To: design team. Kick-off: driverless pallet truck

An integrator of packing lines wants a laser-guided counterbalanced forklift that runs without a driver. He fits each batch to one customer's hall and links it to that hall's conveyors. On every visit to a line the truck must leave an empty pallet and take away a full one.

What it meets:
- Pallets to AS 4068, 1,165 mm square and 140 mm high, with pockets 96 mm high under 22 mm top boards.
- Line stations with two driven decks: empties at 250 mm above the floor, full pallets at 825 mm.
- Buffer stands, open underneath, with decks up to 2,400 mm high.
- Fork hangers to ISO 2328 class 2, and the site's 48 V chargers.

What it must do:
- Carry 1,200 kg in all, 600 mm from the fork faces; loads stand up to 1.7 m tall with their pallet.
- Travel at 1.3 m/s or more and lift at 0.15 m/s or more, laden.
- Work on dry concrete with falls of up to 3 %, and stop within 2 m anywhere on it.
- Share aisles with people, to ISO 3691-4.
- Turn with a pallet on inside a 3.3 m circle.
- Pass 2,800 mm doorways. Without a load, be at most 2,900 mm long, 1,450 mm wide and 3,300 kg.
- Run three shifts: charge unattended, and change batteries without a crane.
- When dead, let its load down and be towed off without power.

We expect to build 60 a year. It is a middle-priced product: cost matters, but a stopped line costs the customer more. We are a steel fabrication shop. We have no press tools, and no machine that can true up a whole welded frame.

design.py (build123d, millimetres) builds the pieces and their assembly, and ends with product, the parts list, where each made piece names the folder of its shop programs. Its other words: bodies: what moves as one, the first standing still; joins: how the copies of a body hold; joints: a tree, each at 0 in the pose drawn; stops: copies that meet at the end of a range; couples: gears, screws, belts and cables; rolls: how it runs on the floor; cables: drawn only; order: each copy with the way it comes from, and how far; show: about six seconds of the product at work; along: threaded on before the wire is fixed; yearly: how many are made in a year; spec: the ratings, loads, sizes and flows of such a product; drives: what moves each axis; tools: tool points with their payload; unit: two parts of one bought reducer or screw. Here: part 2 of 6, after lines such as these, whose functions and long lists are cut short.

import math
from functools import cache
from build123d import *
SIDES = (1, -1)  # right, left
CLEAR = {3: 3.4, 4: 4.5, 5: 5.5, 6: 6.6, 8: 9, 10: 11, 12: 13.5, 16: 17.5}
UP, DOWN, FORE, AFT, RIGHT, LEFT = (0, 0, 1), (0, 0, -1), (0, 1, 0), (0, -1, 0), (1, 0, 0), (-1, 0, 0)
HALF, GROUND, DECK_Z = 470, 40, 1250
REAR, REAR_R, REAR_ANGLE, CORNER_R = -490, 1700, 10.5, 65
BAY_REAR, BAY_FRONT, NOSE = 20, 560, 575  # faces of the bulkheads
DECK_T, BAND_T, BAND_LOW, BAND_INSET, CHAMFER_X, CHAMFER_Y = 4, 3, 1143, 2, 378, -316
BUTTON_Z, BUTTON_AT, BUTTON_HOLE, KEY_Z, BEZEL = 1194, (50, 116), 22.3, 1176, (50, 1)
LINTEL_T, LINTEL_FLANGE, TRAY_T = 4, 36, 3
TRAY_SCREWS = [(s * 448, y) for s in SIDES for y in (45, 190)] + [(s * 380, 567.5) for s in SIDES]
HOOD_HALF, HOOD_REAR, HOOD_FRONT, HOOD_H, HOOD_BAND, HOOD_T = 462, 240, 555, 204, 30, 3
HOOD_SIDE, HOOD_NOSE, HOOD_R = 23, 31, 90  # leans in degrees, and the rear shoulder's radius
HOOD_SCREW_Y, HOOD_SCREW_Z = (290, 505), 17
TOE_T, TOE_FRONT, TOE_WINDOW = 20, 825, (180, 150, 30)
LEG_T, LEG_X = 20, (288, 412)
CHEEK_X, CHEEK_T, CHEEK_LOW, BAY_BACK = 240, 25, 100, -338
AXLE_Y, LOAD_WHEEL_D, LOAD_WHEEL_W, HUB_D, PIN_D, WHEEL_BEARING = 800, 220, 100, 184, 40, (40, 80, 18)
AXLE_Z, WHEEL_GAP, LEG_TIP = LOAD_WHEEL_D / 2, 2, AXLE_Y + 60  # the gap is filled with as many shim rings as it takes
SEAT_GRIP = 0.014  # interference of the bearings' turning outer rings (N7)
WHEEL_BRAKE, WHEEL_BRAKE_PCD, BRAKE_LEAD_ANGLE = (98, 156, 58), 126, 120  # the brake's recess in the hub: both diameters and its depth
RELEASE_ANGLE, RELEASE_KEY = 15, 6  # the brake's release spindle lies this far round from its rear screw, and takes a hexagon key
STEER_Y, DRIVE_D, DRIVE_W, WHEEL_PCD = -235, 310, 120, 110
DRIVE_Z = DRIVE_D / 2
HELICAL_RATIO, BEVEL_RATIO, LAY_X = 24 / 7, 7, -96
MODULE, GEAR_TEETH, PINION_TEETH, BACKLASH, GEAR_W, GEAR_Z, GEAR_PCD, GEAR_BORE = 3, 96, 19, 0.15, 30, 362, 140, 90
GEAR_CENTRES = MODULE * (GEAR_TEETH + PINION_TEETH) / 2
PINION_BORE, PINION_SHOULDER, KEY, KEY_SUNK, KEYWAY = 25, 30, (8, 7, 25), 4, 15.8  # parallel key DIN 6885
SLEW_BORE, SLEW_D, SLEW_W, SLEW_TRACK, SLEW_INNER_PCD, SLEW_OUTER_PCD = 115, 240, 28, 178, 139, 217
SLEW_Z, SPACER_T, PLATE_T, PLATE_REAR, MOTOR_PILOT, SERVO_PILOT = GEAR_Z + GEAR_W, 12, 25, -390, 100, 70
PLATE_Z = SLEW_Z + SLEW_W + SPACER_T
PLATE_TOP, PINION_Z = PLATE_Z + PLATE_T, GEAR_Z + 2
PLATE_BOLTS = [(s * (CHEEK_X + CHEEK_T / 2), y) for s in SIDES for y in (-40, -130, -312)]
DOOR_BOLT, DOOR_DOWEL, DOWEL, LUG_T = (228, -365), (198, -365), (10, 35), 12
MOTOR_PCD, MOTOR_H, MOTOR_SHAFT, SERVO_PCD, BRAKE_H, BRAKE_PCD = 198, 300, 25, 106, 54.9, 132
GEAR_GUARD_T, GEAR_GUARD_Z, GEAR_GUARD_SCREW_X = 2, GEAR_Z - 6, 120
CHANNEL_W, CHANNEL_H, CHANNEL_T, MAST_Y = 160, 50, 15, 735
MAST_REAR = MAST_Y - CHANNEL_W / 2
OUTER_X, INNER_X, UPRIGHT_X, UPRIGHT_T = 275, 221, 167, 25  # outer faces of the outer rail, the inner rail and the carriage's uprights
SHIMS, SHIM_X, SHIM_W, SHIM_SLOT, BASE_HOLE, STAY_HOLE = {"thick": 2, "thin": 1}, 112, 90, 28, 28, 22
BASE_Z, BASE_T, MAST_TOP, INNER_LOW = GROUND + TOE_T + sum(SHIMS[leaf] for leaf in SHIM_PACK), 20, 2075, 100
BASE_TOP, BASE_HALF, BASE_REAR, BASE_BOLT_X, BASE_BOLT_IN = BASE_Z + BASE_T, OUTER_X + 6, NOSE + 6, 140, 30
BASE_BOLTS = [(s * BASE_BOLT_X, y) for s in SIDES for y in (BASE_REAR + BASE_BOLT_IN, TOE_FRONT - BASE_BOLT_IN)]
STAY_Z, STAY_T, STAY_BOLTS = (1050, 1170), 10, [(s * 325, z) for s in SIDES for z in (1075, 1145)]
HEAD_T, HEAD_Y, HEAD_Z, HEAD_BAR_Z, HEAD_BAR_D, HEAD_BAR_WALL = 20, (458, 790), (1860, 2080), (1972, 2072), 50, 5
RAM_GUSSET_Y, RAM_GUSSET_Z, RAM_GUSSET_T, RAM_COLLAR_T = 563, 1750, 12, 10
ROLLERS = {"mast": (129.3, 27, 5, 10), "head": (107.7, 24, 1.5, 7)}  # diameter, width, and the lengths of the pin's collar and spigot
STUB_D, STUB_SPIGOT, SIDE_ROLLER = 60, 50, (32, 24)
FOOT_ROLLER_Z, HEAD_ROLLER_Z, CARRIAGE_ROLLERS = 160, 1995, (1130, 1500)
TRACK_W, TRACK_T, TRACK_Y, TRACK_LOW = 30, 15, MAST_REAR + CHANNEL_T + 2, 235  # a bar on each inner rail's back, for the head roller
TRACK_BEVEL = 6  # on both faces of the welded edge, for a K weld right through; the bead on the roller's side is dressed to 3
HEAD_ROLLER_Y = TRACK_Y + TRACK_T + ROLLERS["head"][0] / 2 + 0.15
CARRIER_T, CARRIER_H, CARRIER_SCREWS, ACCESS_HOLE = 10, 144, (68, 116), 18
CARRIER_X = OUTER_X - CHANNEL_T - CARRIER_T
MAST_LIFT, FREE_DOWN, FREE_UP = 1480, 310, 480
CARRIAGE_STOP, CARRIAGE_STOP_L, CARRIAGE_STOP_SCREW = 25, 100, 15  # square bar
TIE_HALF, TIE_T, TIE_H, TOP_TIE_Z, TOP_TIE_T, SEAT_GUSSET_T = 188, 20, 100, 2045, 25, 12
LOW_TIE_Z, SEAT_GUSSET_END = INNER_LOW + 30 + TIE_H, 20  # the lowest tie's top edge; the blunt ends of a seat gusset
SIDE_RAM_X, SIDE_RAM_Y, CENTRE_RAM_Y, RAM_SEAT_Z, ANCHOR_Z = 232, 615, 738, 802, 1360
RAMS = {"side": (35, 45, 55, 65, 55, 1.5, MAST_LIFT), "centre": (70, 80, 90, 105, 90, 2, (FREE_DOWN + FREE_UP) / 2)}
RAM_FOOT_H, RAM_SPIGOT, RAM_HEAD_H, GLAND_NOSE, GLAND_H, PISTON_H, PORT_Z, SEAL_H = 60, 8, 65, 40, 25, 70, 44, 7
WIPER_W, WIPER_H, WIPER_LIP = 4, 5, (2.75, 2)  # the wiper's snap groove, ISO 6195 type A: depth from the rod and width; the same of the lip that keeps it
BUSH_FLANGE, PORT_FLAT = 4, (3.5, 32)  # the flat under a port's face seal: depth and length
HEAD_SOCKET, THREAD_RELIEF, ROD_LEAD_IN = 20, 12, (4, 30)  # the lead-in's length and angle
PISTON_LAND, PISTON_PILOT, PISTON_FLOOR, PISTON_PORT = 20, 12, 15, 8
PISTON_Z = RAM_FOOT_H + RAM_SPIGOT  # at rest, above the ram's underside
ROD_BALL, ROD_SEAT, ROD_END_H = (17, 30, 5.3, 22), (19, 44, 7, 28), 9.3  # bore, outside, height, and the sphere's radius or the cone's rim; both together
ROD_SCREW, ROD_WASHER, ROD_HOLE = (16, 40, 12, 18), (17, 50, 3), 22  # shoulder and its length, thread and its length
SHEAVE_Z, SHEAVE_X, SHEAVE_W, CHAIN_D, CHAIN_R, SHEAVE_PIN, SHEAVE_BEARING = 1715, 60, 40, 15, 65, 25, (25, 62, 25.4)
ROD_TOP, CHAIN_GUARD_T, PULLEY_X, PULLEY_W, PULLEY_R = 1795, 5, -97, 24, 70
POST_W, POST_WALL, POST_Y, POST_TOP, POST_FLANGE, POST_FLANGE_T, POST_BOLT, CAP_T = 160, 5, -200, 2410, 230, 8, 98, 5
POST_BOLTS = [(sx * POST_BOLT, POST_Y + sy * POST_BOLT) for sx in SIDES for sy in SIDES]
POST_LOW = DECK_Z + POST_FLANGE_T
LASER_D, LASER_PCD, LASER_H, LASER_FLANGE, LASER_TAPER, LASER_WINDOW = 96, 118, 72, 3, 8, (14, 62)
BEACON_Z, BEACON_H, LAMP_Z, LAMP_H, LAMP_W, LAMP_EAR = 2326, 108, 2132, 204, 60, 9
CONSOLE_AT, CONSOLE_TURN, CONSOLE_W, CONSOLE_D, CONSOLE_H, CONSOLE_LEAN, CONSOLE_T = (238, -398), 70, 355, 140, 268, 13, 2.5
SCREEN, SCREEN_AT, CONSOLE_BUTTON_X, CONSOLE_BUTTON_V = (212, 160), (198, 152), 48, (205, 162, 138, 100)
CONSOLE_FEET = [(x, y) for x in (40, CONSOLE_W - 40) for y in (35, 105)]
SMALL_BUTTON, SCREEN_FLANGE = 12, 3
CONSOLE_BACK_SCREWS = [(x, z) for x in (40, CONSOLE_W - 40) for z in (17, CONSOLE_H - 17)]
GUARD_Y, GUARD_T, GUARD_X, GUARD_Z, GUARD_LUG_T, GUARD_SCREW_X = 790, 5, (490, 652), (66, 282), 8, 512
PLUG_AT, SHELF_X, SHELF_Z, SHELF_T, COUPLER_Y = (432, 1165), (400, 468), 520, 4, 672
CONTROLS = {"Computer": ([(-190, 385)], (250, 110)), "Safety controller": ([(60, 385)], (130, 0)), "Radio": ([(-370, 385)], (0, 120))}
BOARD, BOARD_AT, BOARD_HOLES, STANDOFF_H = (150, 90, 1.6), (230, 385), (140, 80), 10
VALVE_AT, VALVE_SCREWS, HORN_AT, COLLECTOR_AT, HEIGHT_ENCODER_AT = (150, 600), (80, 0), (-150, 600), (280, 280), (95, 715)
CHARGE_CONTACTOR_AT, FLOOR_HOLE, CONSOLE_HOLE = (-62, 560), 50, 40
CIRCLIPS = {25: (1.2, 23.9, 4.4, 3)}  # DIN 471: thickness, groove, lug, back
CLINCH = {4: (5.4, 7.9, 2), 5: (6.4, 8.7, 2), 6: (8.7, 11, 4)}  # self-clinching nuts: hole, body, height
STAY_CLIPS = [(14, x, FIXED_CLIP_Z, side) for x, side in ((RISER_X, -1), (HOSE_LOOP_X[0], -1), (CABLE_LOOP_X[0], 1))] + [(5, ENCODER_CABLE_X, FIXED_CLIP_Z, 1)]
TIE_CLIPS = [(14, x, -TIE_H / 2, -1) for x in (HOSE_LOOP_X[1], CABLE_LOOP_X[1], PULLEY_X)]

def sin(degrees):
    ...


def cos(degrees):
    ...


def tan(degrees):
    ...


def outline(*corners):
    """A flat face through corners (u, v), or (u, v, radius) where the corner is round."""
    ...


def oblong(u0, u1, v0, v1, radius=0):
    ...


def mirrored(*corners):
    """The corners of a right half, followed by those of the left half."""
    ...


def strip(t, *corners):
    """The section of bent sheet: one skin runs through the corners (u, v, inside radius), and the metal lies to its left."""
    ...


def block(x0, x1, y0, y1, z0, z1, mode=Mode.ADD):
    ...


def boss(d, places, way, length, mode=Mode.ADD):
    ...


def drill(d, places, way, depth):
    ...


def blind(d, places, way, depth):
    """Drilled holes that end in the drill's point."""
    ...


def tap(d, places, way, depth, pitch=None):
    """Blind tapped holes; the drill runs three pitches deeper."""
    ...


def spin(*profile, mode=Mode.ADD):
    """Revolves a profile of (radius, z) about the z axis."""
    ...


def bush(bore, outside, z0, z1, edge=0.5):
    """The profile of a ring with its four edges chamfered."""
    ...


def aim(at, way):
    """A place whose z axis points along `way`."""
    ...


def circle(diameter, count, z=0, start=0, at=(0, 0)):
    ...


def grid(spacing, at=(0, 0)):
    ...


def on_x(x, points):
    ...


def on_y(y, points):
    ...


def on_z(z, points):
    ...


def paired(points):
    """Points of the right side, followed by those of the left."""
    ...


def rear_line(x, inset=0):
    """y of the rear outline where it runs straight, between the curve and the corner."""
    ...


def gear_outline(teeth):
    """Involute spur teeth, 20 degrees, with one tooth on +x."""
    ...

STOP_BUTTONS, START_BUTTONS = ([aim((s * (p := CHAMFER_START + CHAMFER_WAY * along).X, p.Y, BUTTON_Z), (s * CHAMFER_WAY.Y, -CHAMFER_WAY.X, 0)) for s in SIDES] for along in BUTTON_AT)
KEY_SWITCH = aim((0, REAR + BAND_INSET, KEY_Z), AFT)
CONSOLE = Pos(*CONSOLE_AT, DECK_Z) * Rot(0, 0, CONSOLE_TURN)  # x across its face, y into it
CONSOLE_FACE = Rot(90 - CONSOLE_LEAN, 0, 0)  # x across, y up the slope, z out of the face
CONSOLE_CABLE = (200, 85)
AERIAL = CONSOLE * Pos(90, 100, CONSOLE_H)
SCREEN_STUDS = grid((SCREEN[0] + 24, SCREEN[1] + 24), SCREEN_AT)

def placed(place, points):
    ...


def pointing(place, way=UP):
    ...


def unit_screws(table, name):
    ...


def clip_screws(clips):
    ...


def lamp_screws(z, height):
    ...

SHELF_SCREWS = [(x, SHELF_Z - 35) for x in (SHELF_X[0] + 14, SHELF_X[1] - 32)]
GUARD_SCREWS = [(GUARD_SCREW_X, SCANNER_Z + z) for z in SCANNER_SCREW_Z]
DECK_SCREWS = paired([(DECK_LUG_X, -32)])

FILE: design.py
def deck_corners(inset, radius):
    """The right half of the deck's plan, from the middle of the rear to the bulkhead."""
    shift = BAND_INSET - inset
    return [(0, rear_line(0, inset), REAR_R - inset), (CHAMFER_X + 0.6 * shift, rear_line(CHAMFER_X + 0.6 * shift, inset), radius), (HALF - inset, CHAMFER_Y - 0.3 * shift, radius), (HALF - inset, 0)]


@cache
def make_deck_band():
    right = deck_corners(BAND_INSET, 5)
    right[0] = (*right[0][:2], right[0][2] - BAND_T)
    with BuildPart() as band:
        extrude(strip(BAND_T, *[(-c[0], *c[1:]) for c in right[:0:-1]], *right), amount=DECK_Z - DECK_T - BAND_LOW)
        for place in (*STOP_BUTTONS, *START_BUTTONS, KEY_SWITCH):
            drill(BUTTON_HOLE, placed(Pos(0, 0, -BAND_LOW) * place, [(0, 0, 1)]), pointing(place, DOWN), BAND_T + 2)
    return band.part


@cache
def make_deck_top():
    with BuildPart() as top:
        extrude(outline(*mirrored(*deck_corners(0, 10))), amount=DECK_T)
        drill(CLEAR[10], on_z(0, POST_BOLTS), UP, DECK_T)
        drill(CLEAR[6], on_z(0, DECK_SCREWS), UP, DECK_T)
        drill(CLEAR[5], placed(CONSOLE, on_z(-DECK_Z, CONSOLE_FEET)), UP, DECK_T)
        drill(CONSOLE_HOLE, placed(CONSOLE, [(*CONSOLE_CABLE, -DECK_Z)]), UP, DECK_T)
        drill(90, [(0, POST_Y, 0)], UP, DECK_T)
    return top.part


TRAY_SLOT, TRAY_SLOT_AT = (590, 36, 12), (10, 285)
CONTROL_SCREWS = [p for name in CONTROLS for p in unit_screws(CONTROLS, name)]


@cache
def make_tray():
    with BuildPart() as tray:
        with BuildSketch():
            add(oblong(-HALF, HALF, 2, NOSE, 5))
            with Locations(TRAY_SLOT_AT):
                RectangleRounded(*TRAY_SLOT, mode=Mode.SUBTRACT)  # cables
        extrude(amount=TRAY_T)
        drill(CLEAR[6], on_z(0, TRAY_SCREWS), UP, TRAY_T)
        drill(CLINCH[5][0], on_z(0, CONTROL_SCREWS), UP, TRAY_T)
        drill(3, on_z(0, grid(BOARD_HOLES, BOARD_AT)), UP, TRAY_T)
    return tray.part


HOOD_DRAFT, HOOD_GAP = 3, 0.5  # its trimmed rim stands clear of the tray
HOOD_BRACKET_X = HOOD_HALF - HOOD_T / cos(HOOD_DRAFT)


@cache
def make_hood_bracket():
    """Built about the middle of its length; it leans with the hood's band."""
    half, high = (HOOD_SCREW_Y[1] - HOOD_SCREW_Y[0]) / 2, HOOD_BAND - 4
    with BuildPart() as bracket:
        extrude(Plane.XZ * strip(TRAY_T, (-24, 0), (0, 0, TRAY_T), (-high * tan(HOOD_DRAFT), high)), amount=half + 12, both=True)
        drill(CLINCH[5][0], [(cos(HOOD_DRAFT) - HOOD_SCREW_Z * tan(HOOD_DRAFT), s * half, HOOD_SCREW_Z + sin(HOOD_DRAFT)) for s in SIDES], (-cos(HOOD_DRAFT), 0, -sin(HOOD_DRAFT)), 5)
    return bracket.part


def hood_body(wall=0, below=0):
    """The hood's outer body, or the room inside its wall; `below` runs it on under the rim."""
    def lean(angle, z):
        return HOOD_BAND * tan(HOOD_DRAFT) + (z - HOOD_BAND) * tan(angle) + wall / cos(angle)

    def crease(angle):
        return HOOD_BAND - wall * (1 / cos(angle) - 1 / cos(HOOD_DRAFT)) / (tan(angle) - tan(HOOD_DRAFT))

    top, foot = HOOD_H - wall, wall / cos(HOOD_DRAFT) - below * tan(HOOD_DRAFT)
    side = outline((HOOD_REAR + foot, -below), (HOOD_REAR + foot + (top + below) * tan(HOOD_DRAFT), top, HOOD_R - wall), (HOOD_FRONT - lean(HOOD_NOSE, top), top, 20 - wall),
                   (HOOD_FRONT - lean(HOOD_NOSE, crease(HOOD_NOSE)), crease(HOOD_NOSE), 20 - wall), (HOOD_FRONT - foot, -below))
    front = outline(*mirrored((HOOD_HALF - foot, -below), (HOOD_HALF - lean(HOOD_SIDE, crease(HOOD_SIDE)), crease(HOOD_SIDE), 20 - wall), (HOOD_HALF - lean(HOOD_SIDE, top + 10), top + 10)))
    body = (Solid.extrude(Plane.YZ.offset(-HALF) * side, (2 * HALF, 0, 0)) & Solid.extrude(Plane.XZ * front, (0, NOSE, 0))).solid()
    flanks = [f for f in body.faces() if abs(f.normal_at().X) > 0.5]
    rims = [e for e in body.edges() if sum(any(e.is_same(o) for o in f.edges()) for f in flanks) == 1 and e.center().Z > 0.1 - below]
    return body.fillet(12 - wall, rims)


HOOD_SCREWS = [aim((s * (HOOD_HALF - HOOD_SCREW_Z * tan(HOOD_DRAFT)), y, HOOD_SCREW_Z + HOOD_T * sin(HOOD_DRAFT)), (s * cos(HOOD_DRAFT), 0, sin(HOOD_DRAFT))) for s in SIDES for y in HOOD_SCREW_Y]


@cache
def make_hood():
    with BuildPart() as hood:
        add(hood_body(0, -HOOD_GAP))
        add(hood_body(HOOD_T, 5), mode=Mode.SUBTRACT)
        for place in HOOD_SCREWS:
            drill(CLEAR[5], placed(place, [(0, 0, 1)]), pointing(place, DOWN), HOOD_T + 2)
    return hood.part


@cache
def make_scanner_guard():
    """It ends above the scan plane, so the beam sweeps the whole flank."""
    (x0, x1), (z0, z1) = GUARD_X, GUARD_Z
    with BuildPart() as guard:
        extrude(Plane.XZ * outline((x0, z0, 3), (x1, z0, 8), (x1, z1, 45), (x0, z1, 3)), amount=-GUARD_T)
        drill(CLEAR[8], on_y(0, GUARD_SCREWS), FORE, GUARD_T)
    return guard.part


COUPLER_SCREWS = grid((0, 50), (sum(SHELF_X) / 2, COUPLER_Y))


@cache
def make_coupler_shelf():
    with BuildPart() as shelf:
        extrude(Plane.YZ.offset(SHELF_X[0]) * strip(SHELF_T, (COUPLER_Y + 45, SHELF_Z), (NOSE, SHELF_Z, SHELF_T), (NOSE, SHELF_Z - 50)), amount=SHELF_X[1] - SHELF_X[0])
        drill(CLEAR[6], on_y(NOSE, SHELF_SCREWS), FORE, SHELF_T)
        drill(CLEAR[5], on_z(SHELF_Z, COUPLER_SCREWS), DOWN, SHELF_T)
    return shelf.part


# ---------------------------------------------------------------- post and console
@cache
def make_post():
    with BuildPart() as post:
        with BuildSketch():
            RectangleRounded(POST_W, POST_W, 1.6 * POST_WALL)
            RectangleRounded(POST_W - 2 * POST_WALL, POST_W - 2 * POST_WALL, 0.6 * POST_WALL, mode=Mode.SUBTRACT)
        extrude(amount=POST_TOP - CAP_T - POST_LOW)
        for s in SIDES:
            drill(5, [(s * POST_W / 2, 0, z - POST_LOW) for z in lamp_screws(BEACON_Z, BEACON_H) + lamp_screws(LAMP_Z, LAMP_H)], (-s, 0, 0), POST_WALL)
            drill(12, [(s * POST_W / 2, 0, z - POST_LOW) for z in (BEACON_Z, LAMP_Z)], (-s, 0, 0), POST_WALL)  # lamp leads
    return post.part


@cache
def make_post_flange():
    with BuildPart() as flange:
        with BuildSketch():
            RectangleRounded(POST_FLANGE, POST_FLANGE, 6)
            Circle(45, mode=Mode.SUBTRACT)
            with GridLocations(2 * POST_BOLT, 2 * POST_BOLT, 2, 2):
                Circle(CLEAR[10] / 2, mode=Mode.SUBTRACT)
        extrude(amount=POST_FLANGE_T)
    return flange.part


@cache
def make_post_cap():
    with BuildPart() as cap:
        with BuildSketch():
            RectangleRounded(POST_W, POST_W, 1.6 * POST_WALL)
            Circle(LASER_D / 2 + 1, mode=Mode.SUBTRACT)
        extrude(amount=CAP_T)
        drill(5, circle(LASER_PCD, 4, start=45), UP, CAP_T)
    return cap.part


CONSOLE_BROW = CONSOLE_H * tan(CONSOLE_LEAN)


@cache
def make_console_shell():
    t, lip = CONSOLE_T, 26
    section = strip(t, (CONSOLE_D - t, CONSOLE_H - lip), (CONSOLE_D - t, CONSOLE_H, t), (CONSOLE_BROW, CONSOLE_H, t), (0, 0, t), (CONSOLE_D - t, 0, t), (CONSOLE_D - t, lip))
    inward = pointing(CONSOLE_FACE, DOWN)
    with BuildPart() as shell:
        extrude(Plane.YZ.offset(t) * section, amount=CONSOLE_W - 2 * t)
        extrude(CONSOLE_FACE * Pos(*SCREEN_AT) * oblong(-SCREEN[0] / 2, SCREEN[0] / 2, -SCREEN[1] / 2, SCREEN[1] / 2, 2), amount=-t, mode=Mode.SUBTRACT)
        drill(4, placed(CONSOLE_FACE, SCREEN_STUDS), inward, t)  # flush studs
        drill(BUTTON_HOLE, placed(CONSOLE_FACE, [(CONSOLE_BUTTON_X, v) for v in CONSOLE_BUTTON_V[::3]]), inward, t)
        drill(SMALL_BUTTON + 0.2, placed(CONSOLE_FACE, [(CONSOLE_BUTTON_X, v) for v in CONSOLE_BUTTON_V[1:3]]), inward, t)
        drill(BUTTON_HOLE, [tuple((CONSOLE.inverse() * AERIAL).position)], DOWN, t)
        drill(CLINCH[5][0], on_z(0, CONSOLE_FEET), UP, t)
        drill(CONSOLE_HOLE, [(*CONSOLE_CABLE, 0)], UP, t)
        drill(CLINCH[4][0], on_y(CONSOLE_D - t, CONSOLE_BACK_SCREWS), AFT, t)
    return shell.part


CONSOLE_SOCKET = (88, 66)


def console_side(socket):
    with BuildPart() as side:
        extrude(Plane.YZ * outline((0, 0, 2 * CONSOLE_T), (CONSOLE_D, 0), (CONSOLE_D, CONSOLE_H), (CONSOLE_BROW, CONSOLE_H, 2 * CONSOLE_T)), amount=CONSOLE_T)
        if socket:
            drill(BUTTON_HOLE, [(0, *CONSOLE_SOCKET)], RIGHT, CONSOLE_T)
    return side.part


@cache
def make_console_left_side():
    return console_side(True)


@cache
def make_console_right_side():
    return console_side(False)


@cache
def make_console_back():
    with BuildPart() as back:
        extrude(Plane.XZ * oblong(CONSOLE_T + 1, CONSOLE_W - CONSOLE_T - 1, 2, CONSOLE_H - 2, 2), amount=CONSOLE_T)
        drill(CLEAR[4], on_y(0, CONSOLE_BACK_SCREWS), AFT, CONSOLE_T)
    return back.part


# ---------------------------------------------------------------- load wheels
@cache
def make_wheel_hub():
    seat, width, w = (WHEEL_BEARING[1] - SEAT_GRIP) / 2, WHEEL_BEARING[2], LOAD_WHEEL_W
    nave, rim, floor = WHEEL_BRAKE[0] / 2, WHEEL_BRAKE[1] / 2, w - WHEEL_BRAKE[2]
    with BuildPart() as hub:
        spin((seat + 1, 0), (HUB_D / 2, 0), (HUB_D / 2, w), (rim, w), (rim, floor), (nave, floor), (nave, w),
             (seat + 1, w), (seat, w - 1), (seat, w - width), (seat - 4, w - width), (seat - 4, width), (seat, width), (seat, 1))
    return hub.part


WHEEL_BRAKE_TAPS = circle(WHEEL_BRAKE_PCD, 3, LOAD_WHEEL_W + WHEEL_GAP, 90)


@cache
def make_wheel_brake():
    """The magnet body, which is screwed to the outer leg plate; its springs and the discs splined to the hub are left out"""
    with BuildPart() as brake:
        spin(*bush(WHEEL_BRAKE[0] + 1, WHEEL_BRAKE[1] - 1, LOAD_WHEEL_W - WHEEL_BRAKE[2] + 0.5, LOAD_WHEEL_W + WHEEL_GAP, 1))
        drill(8, WHEEL_BRAKE_TAPS, DOWN, 18)
        with BuildSketch(Plane(circle(WHEEL_BRAKE_PCD, 1, LOAD_WHEEL_W + WHEEL_GAP, 90 - RELEASE_ANGLE)[0])):  # a quarter turn of this spindle latches the brake open
            Circle(RELEASE_KEY + 0.5)
            Circle(RELEASE_KEY, mode=Mode.SUBTRACT)
            RegularPolygon(RELEASE_KEY / 2, 6, major_radius=False)
        extrude(amount=-8, mode=Mode.SUBTRACT)
    return brake.part


PIN_L = LEG_X[1] + LEG_T - LEG_X[0]


def wheel_pin_profile():
    r = PIN_D / 2 - 0.01
    return (0, 0), (r - 1, 0), (r, 1), (r, PIN_L - 1), (r - 1, PIN_L), (0, PIN_L)


@cache
def make_wheel_pin():
    with BuildPart() as pin:
        spin(*wheel_pin_profile())
        drill(CLEAR[10], [(0, -PIN_D / 2, z) for z in (LEG_T / 2, PIN_L - LEG_T / 2)], FORE, PIN_D)
    return pin.part


def wheel_sleeve_profile():
    return bush(PIN_D + 0.3, PIN_D + 10, 0, LOAD_WHEEL_W - 2 * WHEEL_BEARING[2])


@cache
def make_wheel_sleeve():
    with BuildPart() as sleeve:
        spin(*wheel_sleeve_profile())
    return sleeve.part


@cache
def make_load_tyre():
    with BuildPart() as tyre:
        spin((HUB_D / 2, 0), (LOAD_WHEEL_D / 2, 3, 5), (LOAD_WHEEL_D / 2, LOAD_WHEEL_W - 3, 5), (HUB_D / 2, LOAD_WHEEL_W))
    return tyre.part


def raceway(bore, outside, width, gap=0, z=0):
    """Where a sealed bearing's rings meet; the rolling elements are drawn as a ridge on the inner ring"""
    r, low, high = bore / 2 + 0.32 * (outside - bore) / 2 + gap, z + 0.3 * width - gap, z + 0.7 * width + gap
    return (r, z), (r, low), (r + 3, low), (r + 3, high), (r, high), (r, z + width)


@cache
def make_bearing_ring(bore, outside, width, outer):
    with BuildPart() as ring:
        spin(*raceway(bore, outside, width, 0.05 * outer), *(((outside / 2, width, 1), (outside / 2, 0, 1)) if outer else ((bore / 2, width, 0.5), (bore / 2, 0, 0.5))))
    return ring.part


# ---------------------------------------------------------------- drive and steering
GEAR_RECESS, GEAR_COLLAR = 13, 5


def ring_gear_profile():
    """Its collar centres it on the slewing bearing's outer ring, and is bored in one set-up with the gearbox's seat."""
    bore, tip, floor, top = GEAR_BORE / 2, MODULE * (GEAR_TEETH + 2) / 2, GEAR_W - GEAR_RECESS, GEAR_W + GEAR_COLLAR
    recess, seat = SLEW_TRACK / 2 + 7, SLEW_D / 2 + 0.02
    return ((bore + 1, 0), (tip - 1, 0), (tip, 1), (tip, GEAR_W - 1), (tip - 1, GEAR_W), (seat + 10, GEAR_W), (seat + 10, top), (seat + 1, top), (seat, top - 1), (seat, GEAR_W),
            (recess + 1, GEAR_W), (recess, GEAR_W - 1), (recess, floor), (bore, floor), (bore, 1))


@cache
def make_ring_gear():
    with BuildPart() as gear:
        spin(*ring_gear_profile())
        extrude(gear_outline(GEAR_TEETH), amount=GEAR_W + GEAR_COLLAR, dir=UP, mode=Mode.INTERSECT)
        drill(CLEAR[10], circle(GEAR_PCD, 6), UP, GEAR_W)
        tap(8, circle(SLEW_OUTER_PCD, 12, GEAR_W), DOWN, 19)
    return gear.part


def hub_keyway(z0, z1):
    block(0, KEYWAY, -KEY[0] / 2, KEY[0] / 2, z0, z1, Mode.SUBTRACT)


def shaft_keyway(z):
    block(PINION_BORE / 2 - KEY_SUNK, PINION_BORE / 2, -KEY[0] / 2, KEY[0] / 2, z, z + KEY[2], Mode.SUBTRACT)


def pinion_profile():
    return bush(PINION_BORE, MODULE * (PINION_TEETH + 2), 0, GEAR_W)


@cache
def make_pinion():
    with BuildPart() as pinion:
        spin(*pinion_profile())
        extrude(gear_outline(PINION_TEETH), amount=GEAR_W, dir=UP, mode=Mode.INTERSECT)
        hub_keyway(0, GEAR_W)
    return pinion.part


def slew_spacer_profile():
    low, high, r, bore = SLEW_BORE / 2 - 0.04, MOTOR_PILOT / 2 - 0.075, SLEW_TRACK / 2 - 7, 40
    return (bore, -6), (low - 1, -6), (low, -5), (low, 0), (r, 0), (r, SPACER_T), (high, SPACER_T), (high, SPACER_T + 5), (high - 1, SPACER_T + 6), (bore, SPACER_T + 6)


@cache
def make_slew_spacer():
    with BuildPart() as spacer:
        spin(*slew_spacer_profile())
        drill(CLEAR[8], circle(SLEW_INNER_PCD, 12), UP, SPACER_T)
    return spacer.part


DRIVE_BORES = [((0, STEER_Y), MOTOR_PILOT)] + [((s * GEAR_CENTRES, STEER_Y), SERVO_PILOT) for s in SIDES]


@cache
def make_drive_plate():
    with BuildPart() as plate:
        extrude(outline(*mirrored((CHEEK_X + CHEEK_T, PLATE_REAR, 15), (CHEEK_X + CHEEK_T, -12, 5), (70, -12), (50, -60, 15))), amount=PLATE_T)  # the notch passes the hoses
        for centre, d in DRIVE_BORES:
            drill(d, [(*centre, 0)], UP, PLATE_T)
        drill(CLEAR[8], circle(SLEW_INNER_PCD, 12, at=(0, STEER_Y)), UP, PLATE_T)
        drill(10, circle(MOTOR_PCD, 4, start=45, at=(0, STEER_Y)), UP, PLATE_T)
        drill(8, paired(circle(SERVO_PCD, 4, start=45, at=(GEAR_CENTRES, STEER_Y))), UP, PLATE_T)
        drill(CLEAR[12], on_z(0, PLATE_BOLTS), UP, PLATE_T)
        drill(12, on_z(0, paired([DOOR_BOLT])), UP, PLATE_T)
        drill(DOWEL[0] + 1, on_z(0, paired([DOOR_DOWEL])), UP, PLATE_T)
        tap(6, paired([(GEAR_GUARD_SCREW_X, PLATE_REAR, PLATE_T / 2)]), FORE, 12)
    return plate.part


GEAR_GUARD_SCREWS = paired([(GEAR_GUARD_SCREW_X, PLATE_Z + PLATE_T / 2)])


@cache
def make_gear_guard():
    """Shuts the steering gears off from the skirt door's openings and from below; it slides in round the gearbox's neck."""
    t, neck = GEAR_GUARD_T, 100
    with BuildPart() as guard:
        extrude(Plane.YZ * strip(t, (STEER_Y + 120, GEAR_GUARD_Z), (PLATE_REAR, GEAR_GUARD_Z, t), (PLATE_REAR, PLATE_TOP - 1)), amount=CHEEK_X - 4, both=True)
        extrude(Pos(0, 0, GEAR_GUARD_Z - t) * outline(*mirrored((neck, STEER_Y - neck, neck - 5), (neck, 0))), amount=t, mode=Mode.SUBTRACT)
        drill(CLEAR[6], on_y(PLATE_REAR, GEAR_GUARD_SCREWS), AFT, t)
    return guard.part


@cache
def make_slew_ring(outer):
    track, half, middle = SLEW_TRACK / 2, 8, SLEW_W / 2
    with BuildPart() as ring:
        if outer:
            spin((track + 0.25, 0), (SLEW_D / 2, 0, 1), (SLEW_D / 2, SLEW_W, 1), (track + 0.25, SLEW_W), (track + 0.25, middle + half), (track + 0.25 + half, middle), (track + 0.25, middle - half))
            drill(CLEAR[8], circle(SLEW_OUTER_PCD, 12), UP, SLEW_W)
            drill(14, circle(SLEW_OUTER_PCD, 12, SLEW_W), DOWN, 8.6)
        else:
            spin((SLEW_BORE / 2, 0, 1), (track - 0.25, 0), (track - 0.25, middle - half), (track, middle - half), (track + half, middle), (track, middle + half), (track - 0.25, middle + half), (track - 0.25, SLEW_W), (SLEW_BORE / 2, SLEW_W, 1))
            drill(8, circle(SLEW_INNER_PCD, 12), UP, SLEW_W)
    return ring.part


# The gearbox is built about the wheel's centre; its gears are drawn without teeth
CASE_TOP, HELICAL_Z, HUB_FACE = GEAR_Z - DRIVE_Z, (167, 183), 15


@cache
def make_gearbox_case():
    with BuildPart() as case:
        boss(220, [(-150, 0, 0)], RIGHT, 82)
        boss(104, [(-68, 0, 0)], RIGHT, 60)
        extrude(Plane.YZ.offset(-140) * outline(*mirrored((80, 60), (58, 161))), amount=72)
        boss(190, [(0, 0, 160)], UP, CASE_TOP - 160)
        boss(168, [(LAY_X, 0, 160)], UP, 35)
        boss(GEAR_BORE - 0.04, [(0, 0, CASE_TOP)], UP, 8)
        drill(196, [(-140, 0, 0)], RIGHT, 62)  # bevel stage
        drill(50.1, [(-146, 0, 0)], RIGHT, 140)
        drill(28.1, [(LAY_X, 0, 80)], UP, 110)
        drill(154, [(LAY_X, 0, HELICAL_Z[0] - 1)], UP, 18)  # helical stage
        drill(44.1, [(0, 0, HELICAL_Z[0] - 1)], UP, 60)
        drill(10, circle(GEAR_PCD, 6, CASE_TOP), DOWN, 21)
    return case.part


def shaft_flat(z0, z1, mode):
    block(MOTOR_SHAFT / 2 - 3, MOTOR_SHAFT / 2, -10, 10, z0, z1, mode)


INPUT_SOCKET = (222, 255)


@cache
def make_gearbox_input():
    with BuildPart() as pinion:
        boss(44, [(0, 0, HELICAL_Z[0] - 0.9)], UP, INPUT_SOCKET[1] - HELICAL_Z[0] + 0.9)
        drill(MOTOR_SHAFT, [(0, 0, INPUT_SOCKET[0])], UP, 40)
        shaft_flat(*INPUT_SOCKET, Mode.ADD)
    return pinion.part


@cache
def make_gearbox_layshaft():
    with BuildPart() as shaft:
        spin((0, 66), (11, 66), (14, 92), (14, HELICAL_Z[0]), (73.8, HELICAL_Z[0]), (73.8, HELICAL_Z[1]), (14, HELICAL_Z[1]), (14, 189.9), (0, 189.9))
    return shaft.part


@cache
def make_gearbox_output():
    """Along z, which points to the wheel's side."""
    with BuildPart() as shaft:
        spin((0, -145.9), (25, -145.9), (25, -135), (92, -135), (92, LAY_X - 14.3), (66, LAY_X - 11.3), (60, -118), (25, -118), (25, -7.9), (70, -7.9), (70, HUB_FACE), (40, HUB_FACE), (40, HUB_FACE + 14), (0, HUB_FACE + 14))
        drill(12, circle(WHEEL_PCD, 5, HUB_FACE), DOWN, 22.9)
    return shaft.part


@cache
def make_drive_rim():
    half = DRIVE_W / 2
    with BuildPart() as rim:
        spin((40.05, HUB_FACE), (115, HUB_FACE, 5), (117, -half), (127, -half), (127, half), (117, half), (115, HUB_FACE + 15, 5), (40.05, HUB_FACE + 15))
        drill(CLEAR[12], circle(WHEEL_PCD, 5, HUB_FACE), UP, 15)
    return rim.part


@cache
def make_drive_tyre():
    half = DRIVE_W / 2
    with BuildPart() as tyre:
        spin((127, -half), (DRIVE_D / 2, 4 - half, 8), (DRIVE_D / 2, half - 4, 8), (127, half))
    return tyre.part


@cache
def make_traction_stator():
    with BuildPart() as motor:
        spin((12.55, -6), (MOTOR_PILOT / 2 - 0.02, -6), (MOTOR_PILOT / 2 - 0.02, 0), (60, 0), (60, 10), (79, 10), (79, 0), (110, 0), (110, 15), (89, 15), (89, 225), (90, 225),
             (90, MOTOR_H, 8), (12.55, MOTOR_H), (12.55, 235), (55.5, 235), (55.5, 45), (12.55, 45))
        with PolarLocations(88, 24):
            with Locations((0, 0, 262)):
                Box(14, 10, 46, mode=Mode.SUBTRACT)  # cooling slots
        block(-45, 45, 85, 112, 130, 180)  # terminal board
        boss(10, [(x, 112, 155) for x in (-28, 0, 28)], FORE, 12)
        drill(CLEAR[10], circle(MOTOR_PCD, 4, start=45), UP, 15)
        drill(6, circle(BRAKE_PCD, 3, MOTOR_H), DOWN, 15)
    return motor.part


@cache
def make_traction_rotor():
    low = DRIVE_Z + INPUT_SOCKET[0] - PLATE_TOP
    with BuildPart() as rotor:
        boss(MOTOR_SHAFT, [(0, 0, low)], UP, MOTOR_H + BRAKE_H + 20 - low)
        boss(110, [(0, 0, 45.1)], UP, 189.8)
        shaft_flat(low, low + INPUT_SOCKET[1] - INPUT_SOCKET[0], Mode.SUBTRACT)
        shaft_keyway(MOTOR_H + 0.5)
    return rotor.part


ENCODER_SCREWS = grid((0, 76))


@cache
def make_brake_body():
    """Its hand release, a yoke with a lever that points aft and latches when lifted, is drawn as one with it, at rest"""
    r, pivot = 74, 16
    with BuildPart() as brake:
        spin((59, 0), (r, 0), (r, BRAKE_H, 2), (23, BRAKE_H), (23, 10.8), (59, 10.8))
        extrude(Pos(0, 0, pivot) * strip(3, (-r - 5, 10), (-r - 5, -r - 5, r - 4), (r + 5, -r - 5, r - 4), (r + 5, 10)), amount=8, both=True)
        for s in SIDES:
            boss(10, [(s * (r - 4), 0, pivot)], (s, 0, 0), 12)
        boss(10, [(0, -r - 3, pivot)], AFT, 50)
        boss(20, [(0, -r - 53, pivot)], AFT, 45)
        drill(6.4, circle(BRAKE_PCD, 3), UP, BRAKE_H)
        drill(4, on_z(BRAKE_H, ENCODER_SCREWS), DOWN, 10)
    return brake.part


@cache
def make_brake_disc():
    with BuildPart() as disc:
        spin((MOTOR_SHAFT / 2, 0.5), (58, 0.5), (58, 10.5), (21, 10.5), (21, 25.5), (MOTOR_SHAFT / 2, 25.5))
        hub_keyway(0, 26)
    return disc.part


@cache
def make_motor_encoder():
    with BuildPart() as encoder:
        spin((13, 0), (44, 0), (44, 3), (30, 3), (30, 32, 3), (0, 32), (0, 22), (13, 22))
        boss(12, [(28, 0, 16)], RIGHT, 14)
        drill(CLEAR[4], on_z(0, ENCODER_SCREWS), UP, 3)
    return encoder.part


SERVO_FLANGE = 12


def servo_flange():
    """Flange and pilot that the steering gearmotor and the steering encoder share."""
    spin((PINION_SHOULDER / 2 + 0.05, -PLATE_T), (SERVO_PILOT / 2 - 0.02, -PLATE_T), (SERVO_PILOT / 2 - 0.02, 0), (61, 0), (61, SERVO_FLANGE), (PINION_SHOULDER / 2 + 0.05, SERVO_FLANGE))
    drill(CLEAR[8], circle(SERVO_PCD, 4, start=45), UP, SERVO_FLANGE)


@cache
def make_steering_motor():
    with BuildPart() as motor:
        servo_flange()
        spin((0, SERVO_FLANGE), (43, SERVO_FLANGE), (43, 95), (45, 95), (45, 125), (44, 125), (44, 215), (45, 215), (45, 265, 6), (0, 265))
        for z in (102, 114, 225, 238, 251):
            spin((41, z), (46, z), (46, z + 5), (41, z + 5), mode=Mode.SUBTRACT)
        block(-16, 16, 40, 58, 170, 205)  # plug
    return motor.part


@cache
def make_steering_encoder():
    with BuildPart() as encoder:
        servo_flange()
        spin((0, SERVO_FLANGE), (36, SERVO_FLANGE), (36, 40), (29, 40), (29, 90, 3), (0, 90))
        boss(14, [(0, 27, 70)], FORE, 16)
    return encoder.part


@cache
def make_servo_shaft():
    """Its origin is at the pinion's underside."""
    r, groove, top = PINION_BORE / 2, CIRCLIPS[PINION_BORE][1] / 2, PLATE_TOP - PINION_Z + SERVO_FLANGE - 0.1
    with BuildPart() as shaft:
        spin((0, -4), (r - 0.5, -4), (r, -3.5), (r, -1.3), (groove, -1.3), (groove, 0), (r, 0), (r, GEAR_W), (PINION_SHOULDER / 2, GEAR_W), (PINION_SHOULDER / 2, top), (0, top))
        shaft_keyway((GEAR_W - KEY[2]) / 2)
    return shaft.part

@cache
def make_key():
    with BuildPart() as key:
        Box(KEY[2], *KEY[:2], align=(Align.CENTER, Align.CENTER, Align.MIN))
        chamfer(key.edges(), 0.3)
    return key.part


# ---------------------------------------------------------------- masts
def mast_rail(length):
    """Mast profile, sold straightened with its track sized to +-0.5; the tracks are masked for painting. Its back lies on x = 0 and its flanges point to -x."""
    half, t = CHANNEL_W / 2, CHANNEL_T
    extrude(outline((0, -half), (0, half), (-CHANNEL_H, half), (-CHANNEL_H, half - t), (-t, half - t), (-t, t - half), (-CHANNEL_H, t - half), (-CHANNEL_H, -half)), amount=length)


@cache
def make_outer_rail():
    with BuildPart() as rail:
        mast_rail(MAST_TOP - BASE_TOP)
        drill(10, on_x(0, grid(CARRIER_SCREWS, (0, HEAD_ROLLER_Z - BASE_TOP))), LEFT, CHANNEL_T)
    return rail.part


CARRIAGE_STOP_X, CARRIAGE_STOP_Z = INNER_X - CHANNEL_T - CARRIAGE_STOP / 2, MAST_TOP - CARRIAGE_STOP / 2


@cache
def make_inner_rail():
    with BuildPart() as rail:
        mast_rail(MAST_TOP - INNER_LOW)
        drill(STUB_SPIGOT, [(0, 0, FOOT_ROLLER_Z - INNER_LOW)], LEFT, CHANNEL_T)
        drill(ACCESS_HOLE, on_x(0, grid(CARRIER_SCREWS, (0, HEAD_ROLLER_Z - INNER_LOW))), LEFT, CHANNEL_T)  # the roller carrier's screws go in through these
        drill(10, [(0, s * CARRIAGE_STOP_SCREW, CARRIAGE_STOP_Z - INNER_LOW) for s in SIDES], LEFT, CHANNEL_T)
    return rail.part


@cache
def make_inner_track():
    """Makes a J section of the inner rail: the head roller runs on its front face, and the outer rail's rear flange backs it"""
    with BuildPart() as track:
        extrude(oblong(0, TRACK_W, -TRACK_T / 2, TRACK_T / 2), amount=MAST_TOP - TRACK_LOW)
        chamfer(track.edges().filter_by(Axis.Z).group_by(Axis.X)[0], TRACK_BEVEL)
    return track.part


@cache
def make_roller_carrier():
    """Drops into the outer rail once the inner mast is in. The rail's front flange takes its load, and the screws hold it to the web"""
    with BuildPart() as carrier:
        extrude(Plane.YZ * oblong(TRACK_Y + TRACK_T + 3, MAST_REAR + CHANNEL_W - CHANNEL_T, -CARRIER_H / 2, CARRIER_H / 2, 5), amount=CARRIER_T)
        drill(STUB_SPIGOT, [(0, HEAD_ROLLER_Y, 0)], RIGHT, CARRIER_T)
        drill(CLEAR[10], on_x(0, grid(CARRIER_SCREWS, (MAST_Y, 0))), RIGHT, CARRIER_T)
    return carrier.part


@cache
def make_carriage_stop():
    """Shuts the top of an inner rail, 5 above the highest place of the carriage's roller."""
    half = CARRIAGE_STOP / 2
    with BuildPart() as stop:
        extrude(Plane.XZ * oblong(-half, half, -half, half), amount=CARRIAGE_STOP_L / 2, both=True)
        drill(CLEAR[10], [(-half, s * CARRIAGE_STOP_SCREW, 0) for s in SIDES], RIGHT, CARRIAGE_STOP)
    return stop.part


HEIGHT_ENCODER_SCREWS = grid((0, 100), HEIGHT_ENCODER_AT)
TEE_AT = (0, 596)
TEE_SCREWS = grid((48, 0), TEE_AT)


@cache
def make_mast_base():
    with BuildPart() as base:
        extrude(oblong(-BASE_HALF, BASE_HALF, BASE_REAR, TOE_FRONT, 5), amount=BASE_T)
        drill(BASE_HOLE, on_z(0, BASE_BOLTS), UP, BASE_T)
        drill(CLEAR[12], paired([(SIDE_RAM_X, SIDE_RAM_Y, 0)]), UP, BASE_T)
        drill(6, on_z(0, HEIGHT_ENCODER_SCREWS + TEE_SCREWS), UP, BASE_T)
    return base.part


@cache
def make_shim(leaf):
    """About its bolt and its middle plane. It reaches under the rail, and slides in from the middle past the bolt and the ram's screw."""
    near, far, slot = SHIM_X - BASE_BOLT_X, BASE_HALF - BASE_BOLT_X, 2
    with BuildPart() as shim:
        with BuildSketch():
            add(oblong(near, far, -BASE_BOLT_IN, SHIM_W - BASE_BOLT_IN, 5))
            with Locations((far, slot)):
                SlotCenterToCenter(2 * far, SHIM_SLOT, mode=Mode.SUBTRACT)
        extrude(amount=SHIMS[leaf] / 2, both=True)
    return shim.part


@cache
def make_stay_tie():
    with BuildPart() as tie:
        extrude(Plane.XZ * oblong(-350, 350, *STAY_Z, 10), amount=-STAY_T)
        drill(STAY_HOLE, on_y(0, STAY_BOLTS), FORE, STAY_T)
        drill(5, on_y(0, clip_screws(STAY_CLIPS)), FORE, STAY_T)
    return tie.part


@cache
def make_stay_plate():
    with BuildPart() as stay:
        extrude(Plane.YZ * outline((NOSE + STAY_T, STAY_Z[0] + 12), (HEAD_Y[1], STAY_Z[0] + 12, 20), (HEAD_Y[1], STAY_Z[1] - 12, 20), (NOSE + STAY_T, STAY_Z[1] - 12)), amount=HEAD_T)
    return stay.part


@cache
def make_head_plate():
    (rear, front), (low, top) = HEAD_Y, HEAD_Z
    with BuildPart() as plate:
        extrude(Plane.YZ * outline((rear, top, 15), (rear, low + 90, 20), (rear + 82, low, 10), (front, low, 5), (front, top, 12)), amount=HEAD_T)
    return plate.part


@cache
def make_head_bar():
    high, wall = HEAD_BAR_Z[1] - HEAD_BAR_Z[0], HEAD_BAR_WALL
    with BuildPart() as bar:
        with BuildSketch(Plane.YZ):
            RectangleRounded(HEAD_BAR_D, high, 2 * wall)
            RectangleRounded(HEAD_BAR_D - 2 * wall, high - 2 * wall, wall, mode=Mode.SUBTRACT)
        extrude(amount=OUTER_X, both=True)
    return bar.part


RAM_COLLAR_X = TIE_HALF + 5


@cache
def make_ram_gusset():
    low = RAM_GUSSET_Z
    with BuildPart() as gusset:
        extrude(Plane.XZ * outline((OUTER_X, low), (OUTER_X, HEAD_BAR_Z[0] + 20), (215, HEAD_BAR_Z[0] + 20), (215, low + 55, 10), (170, low + 50, 5), (170, low, 5)), amount=-RAM_GUSSET_T)
    return gusset.part


@cache
def make_ram_collar():
    """It meets the outer rail only, and stands 3 clear of the inner one."""
    rear, flange = RAM_GUSSET_Y + RAM_GUSSET_T, OUTER_X - CHANNEL_H
    with BuildPart() as collar:
        extrude(outline((RAM_COLLAR_X, rear), (OUTER_X, rear), (OUTER_X, MAST_REAR), (flange + 3, MAST_REAR), (flange, MAST_REAR - 3), (RAM_COLLAR_X, MAST_REAR - 3, 10)), amount=RAM_COLLAR_T)
        drill(RAMS["side"][3] + 0.6, [(SIDE_RAM_X, SIDE_RAM_Y, 0)], UP, RAM_COLLAR_T)
    return collar.part


@cache
def make_inner_tie():
    with BuildPart() as tie:
        extrude(Plane.XZ * oblong(-TIE_HALF, TIE_HALF, -TIE_H, 0, 5), amount=TIE_T)
        drill(5, on_y(0, clip_screws(TIE_CLIPS)), AFT, TIE_T)
    return tie.part


@cache
def make_top_tie():
    with BuildPart() as tie:
        extrude(outline(*mirrored((265, NOSE + 10, 20), (265, MAST_REAR - 8), (INNER_X, MAST_REAR - 8), (INNER_X - 4, MAST_REAR))), amount=TOP_TIE_T)
        drill(ROD_HOLE, paired([(SIDE_RAM_X, SIDE_RAM_Y, 0)]), UP, TOP_TIE_T)
    return tie.part


@cache
def make_ram_seat():
    with BuildPart() as seat:
        extrude(outline(*mirrored((62, MAST_REAR - TIE_T), (62, CENTRE_RAM_Y + 58, 40))), amount=TIE_T)
        drill(CLEAR[12], [(0, CENTRE_RAM_Y, 0)], UP, TIE_T)
    return seat.part


@cache
def make_seat_gusset():
    """A rib from under the ram seat down to the lowest tie, so that two ties share the centre ram's overhang"""
    nose, foot = CENTRE_RAM_Y + 30, LOW_TIE_Z - TIE_H / 2 - (RAM_SEAT_Z - TIE_T)
    with BuildPart() as gusset:
        extrude(Plane.YZ * outline((MAST_REAR, 0), (nose, 0), (nose, -SEAT_GUSSET_END), (MAST_REAR + SEAT_GUSSET_END, foot), (MAST_REAR, foot)), amount=SEAT_GUSSET_T)
    return gusset.part


REAR_ANCHORS = paired([(SHEAVE_X, CENTRE_RAM_Y - CHAIN_R)])
FRONT_ANCHORS = paired([(SHEAVE_X, CENTRE_RAM_Y + CHAIN_R)])


@cache
def make_anchor_plate():
    with BuildPart() as plate:
        with BuildSketch():
            add(outline(*mirrored((SHEAVE_X + 23, MAST_REAR - TIE_T), (SHEAVE_X + 23, MAST_REAR + 40, 10), (SHEAVE_X, CENTRE_RAM_Y))))
            with Locations((0, CENTRE_RAM_Y)):
                Circle(RAMS["centre"][3] / 2 + 11)
                Circle(RAMS["centre"][3] / 2 + 0.3, mode=Mode.SUBTRACT)  # steadies the centre ram
        extrude(amount=TIE_T)
        drill(CLEAR[16], on_z(0, REAR_ANCHORS), UP, TIE_T)
    return plate.part


SIDE_PLAY = 0.3  # each side roller is set by its eccentric, over 2, to the rail's tightest place
THRUST_FACE = {"mast": OUTER_X - CHANNEL_T - INNER_X - SIDE_PLAY, "head": CARRIER_X - INNER_X - SIDE_PLAY}


@cache
def make_roller_stub(kind):
    """The pin of a combined mast roller, welded from behind in its hole. The side roller in its end is drawn as one with it"""
    d, width, collar, long = ROLLERS[kind]
    spigot, r, seat = STUB_SPIGOT / 2 - 0.1, STUB_D / 2, collar + width
    with BuildPart() as stub:
        spin((0, -long), (spigot - 1, -long), (spigot, 1 - long), (spigot, 0), (r, 0), (r, collar), *raceway(STUB_D, d, width, z=collar), (r, seat), (r, seat + 2), (0, seat + 2))
        boss(SIDE_ROLLER[0], [(0, -SIDE_ROLLER[1] / 2, THRUST_FACE[kind] - SIDE_ROLLER[0] / 2)], FORE, SIDE_ROLLER[1])
    return stub.part


# ---------------------------------------------------------------- rams: three plungers, each guided by a drilled piston
def ram_head_top(ram):
    """Height of the head's top above the ram's underside."""
    return PISTON_Z + PISTON_H + RAMS[ram][6] + BUSH_FLANGE + GLAND_NOSE


def port_face(ram):
    return RAMS[ram][3] / 2 - PORT_FLAT[0]


def ram_foot_profile(ram):
    rod, bore, tube, head = RAMS[ram][:4]
    return (0, 0), (head / 2 - 1, 0), (head / 2, 1), (head / 2, RAM_FOOT_H), (bore / 2 - 0.2, RAM_FOOT_H), (bore / 2 - 0.2, PISTON_Z - 1), (bore / 2 - 1.2, PISTON_Z), (0, PISTON_Z)


@cache
def make_ram_foot(ram):
    r, face = RAMS[ram][3] / 2, port_face(ram)
    with BuildPart() as foot:
        spin(*ram_foot_profile(ram))
        block(-r, -face, -r, r, RAM_FOOT_H - PORT_FLAT[1], RAM_FOOT_H, Mode.SUBTRACT)
        tap(12, [(0, 0, 0)], UP, 20)
        tap(16, [(-face, 0, PORT_Z)], RIGHT, 14, 1.5)  # port M16 x 1.5, ISO 9974
        blind(8, [(-face, 0, PORT_Z)], RIGHT, face)
        blind(8, [(0, 0, PISTON_Z)], DOWN, PISTON_Z - PORT_Z + 4)
    return foot.part


@cache
def make_ram_tube(ram):
    """Sawn from cylinder tube that is sold honed to H8."""
    with BuildPart() as tube:
        with BuildSketch():
            Circle(RAMS[ram][2] / 2)
            Circle(RAMS[ram][1] / 2, mode=Mode.SUBTRACT)
        extrude(amount=ram_head_top(ram) - RAM_HEAD_H - RAM_FOOT_H)
    return tube.part


BLEED_Z, BLEED_PLUG = -GLAND_NOSE - 1 - THREAD_RELIEF / 2, (8, 1, 8)  # thread, pitch and length


def ram_head_profile(ram):
    """Down from its top: the O-ring's bore, the gland's thread, the thread's relief, a bore that clears the piston, and the socket that centres it on the tube."""
    rod, bore, tube, head, thread = RAMS[ram][:5]
    seal, relief, socket, end, low = thread / 2 + 1, -GLAND_NOSE - 1, tube / 2 + 0.1, -RAM_HEAD_H, -RAM_HEAD_H - HEAD_SOCKET
    return ((socket + 1, low), (head / 2 - 0.5, low), (head / 2, low + 0.5), (head / 2, -0.5), (head / 2 - 0.5, 0), (seal + 0.5, 0), (seal, -0.8), (seal, -ORING_GROOVE), (thread / 2, -ORING_GROOVE),
            (thread / 2, relief), (thread / 2 + 0.3, relief), (thread / 2 + 0.3, relief - THREAD_RELIEF), (bore / 2 + 1, relief - THREAD_RELIEF), (bore / 2 + 1, end), (socket, end), (socket, low + 1))


@cache
def make_ram_head(ram):
    with BuildPart() as head:
        spin(*ram_head_profile(ram))
        drill(BLEED_PLUG[0], [(RAMS[ram][3] / 2, 0, BLEED_Z)], LEFT, 12)  # bleeds the top of the oil's room
    return head.part


SEAL_Z, ORING_GROOVE, WIPER_Z = 5, 4, GLAND_H - WIPER_LIP[1] - WIPER_H


def gland_profile(ram):
    """Its flange seats on z = 0. Inside are the seats of the guide bush and the U-cup, and the wiper's snap groove."""
    rod, bore, tube, head, thread = RAMS[ram][:5]
    r, nose, neck, seat = rod / 2 + 0.15, thread / 2, thread / 2 - 1.4, rod / 2 + 5.5
    groove, lip = rod / 2 + WIPER_W, rod / 2 + WIPER_LIP[0]
    return ((seat + 0.5, -GLAND_NOSE), (nose - 1.3, -GLAND_NOSE), (nose, 1.3 - GLAND_NOSE), (nose, -ORING_GROOVE), (neck, -ORING_GROOVE), (neck, 0), (head / 2, 0), (head / 2, GLAND_H - 1),
            (head / 2 - 1, GLAND_H), (lip + 0.5, GLAND_H), (lip, GLAND_H - 0.5), (lip, WIPER_Z + WIPER_H), (groove, WIPER_Z + WIPER_H), (groove, WIPER_Z), (r, WIPER_Z),
            (r, SEAL_Z + SEAL_H), (rod / 2 + 5, SEAL_Z + SEAL_H), (rod / 2 + 5, SEAL_Z), (seat, SEAL_Z), (seat, 0.5 - GLAND_NOSE))


def guide_bush_profile(ram):
    """Its flange lies under the gland's nose, and stops the piston. It is pressed in 0.08 tight, which takes up half of its play on the rod."""
    rod, thread = RAMS[ram][0], RAMS[ram][4]
    a, b, flange, low, edge = rod / 2 + 0.075, (rod + 11.08) / 2, thread / 2 - 1.5, -GLAND_NOSE - BUSH_FLANGE, 0.3
    return (a + edge, low), (flange - edge, low), (flange, low + edge), (flange, -GLAND_NOSE), (b, -GLAND_NOSE), (b, SEAL_Z - edge), (b - edge, SEAL_Z), (a + edge, SEAL_Z), (a, SEAL_Z - edge), (a, low + edge)


@cache
def make_guide_bush(ram):
    with BuildPart() as guide:
        spin(*guide_bush_profile(ram))
    return guide.part


@cache
def make_gland(ram):
    with BuildPart() as gland:
        spin(*gland_profile(ram))
        blind(5, circle(RAMS[ram][3] - 10, 2, GLAND_H), DOWN, 5)  # for a face spanner
    return gland.part


def piston_profile(ram):
    """Its land never leaves the honed tube, and the recess in its neck centres it on the rod."""
    rod, bore = RAMS[ram][:2]
    r, neck, seat, hole, floor = bore / 2 - 0.15, (rod + bore) / 4, rod / 2 + 0.02, CLEAR[12] / 2, PISTON_H - PISTON_PILOT
    return ((10, 0), (r - 2, 0), (r, 2), (r, PISTON_LAND - 1), (r - 1, PISTON_LAND), (neck, PISTON_LAND), (neck, PISTON_H), (seat + 0.5, PISTON_H), (seat, PISTON_H - 0.5), (seat, floor),
            (hole, floor), (hole, floor - PISTON_FLOOR), (10, floor - PISTON_FLOOR))


@cache
def make_piston(ram):
    r = RAMS[ram][1] / 2
    with BuildPart() as piston:
        spin(*piston_profile(ram))
        drill(PISTON_PORT, [(r, 0, PISTON_LAND + PISTON_PORT / 2 + 1)], LEFT, r)  # oil passes freely, so the rod is the plunger
    return piston.part


CENTRE_PISTON_Z = RAM_SEAT_Z + PISTON_Z + FREE_DOWN / 2
ROD_Z = {"side": (BASE_TOP + PISTON_Z + PISTON_H - PISTON_PILOT, TOP_TIE_Z - ROD_END_H), "centre": (CENTRE_PISTON_Z + PISTON_H - PISTON_PILOT, ROD_TOP)}
GUARD_PLATE_SCREWS = grid((0, 32))


@cache
def make_rod(ram):
    """Sawn from bar that is sold ground to f7. The gland slides on over the lead-in at its lower end, with the seal's lips trailing."""
    (low, high), d, (long, angle) = ROD_Z[ram], RAMS[ram][0], ROD_LEAD_IN
    with BuildPart() as rod:
        spin((0, 0), (d / 2 - long * tan(angle), 0), (d / 2, long), (d / 2, high - low), (0, high - low))
        tap(12, [(0, 0, 0)], UP, 25)
        if ram == "side":
            tap(12, [(0, 0, high - low)], DOWN, 25)
        else:
            drill(SHEAVE_PIN, [(-d / 2, 0, SHEAVE_Z - low)], RIGHT, d)
            tap(8, on_z(high - low, GUARD_PLATE_SCREWS), DOWN, 16)
    return rod.part


@cache
def make_rod_seal(rod):
    """A U-cup, with its lips as they stand before it is fitted."""
    r, w, lip = rod / 2, 5, 0.55
    with BuildPart() as seal:
        spin((r + w / 2, 0.45 * SEAL_H), (r + 0.3 * w, 0), (r + 0.05 * w, 0), (r - lip, 0.2 * SEAL_H), (r + 0.1, 0.7 * SEAL_H), (r + 0.1, SEAL_H), (r + w - 0.1, SEAL_H), (r + w - 0.1, 0.7 * SEAL_H),
             (r + w + lip, 0.2 * SEAL_H), (r + 0.95 * w, 0), (r + 0.7 * w, 0))
    return seal.part


@cache
def make_wiper(rod):
    """Its heel snaps under the gland's lip; heel and wiping edge are drawn as they stand before it is fitted."""
    r, heel, neck, top = rod / 2, rod / 2 + WIPER_W + 0.1, rod / 2 + WIPER_LIP[0] - 0.2, WIPER_H + WIPER_LIP[1]
    with BuildPart() as wiper:
        spin((r + 1, 0), (heel, 0), (heel, WIPER_H), (neck, WIPER_H), (neck - 0.5, top), (r + 0.6, top + 2), (r - 0.3, top + 2), (r + 1, WIPER_H))
    return wiper.part
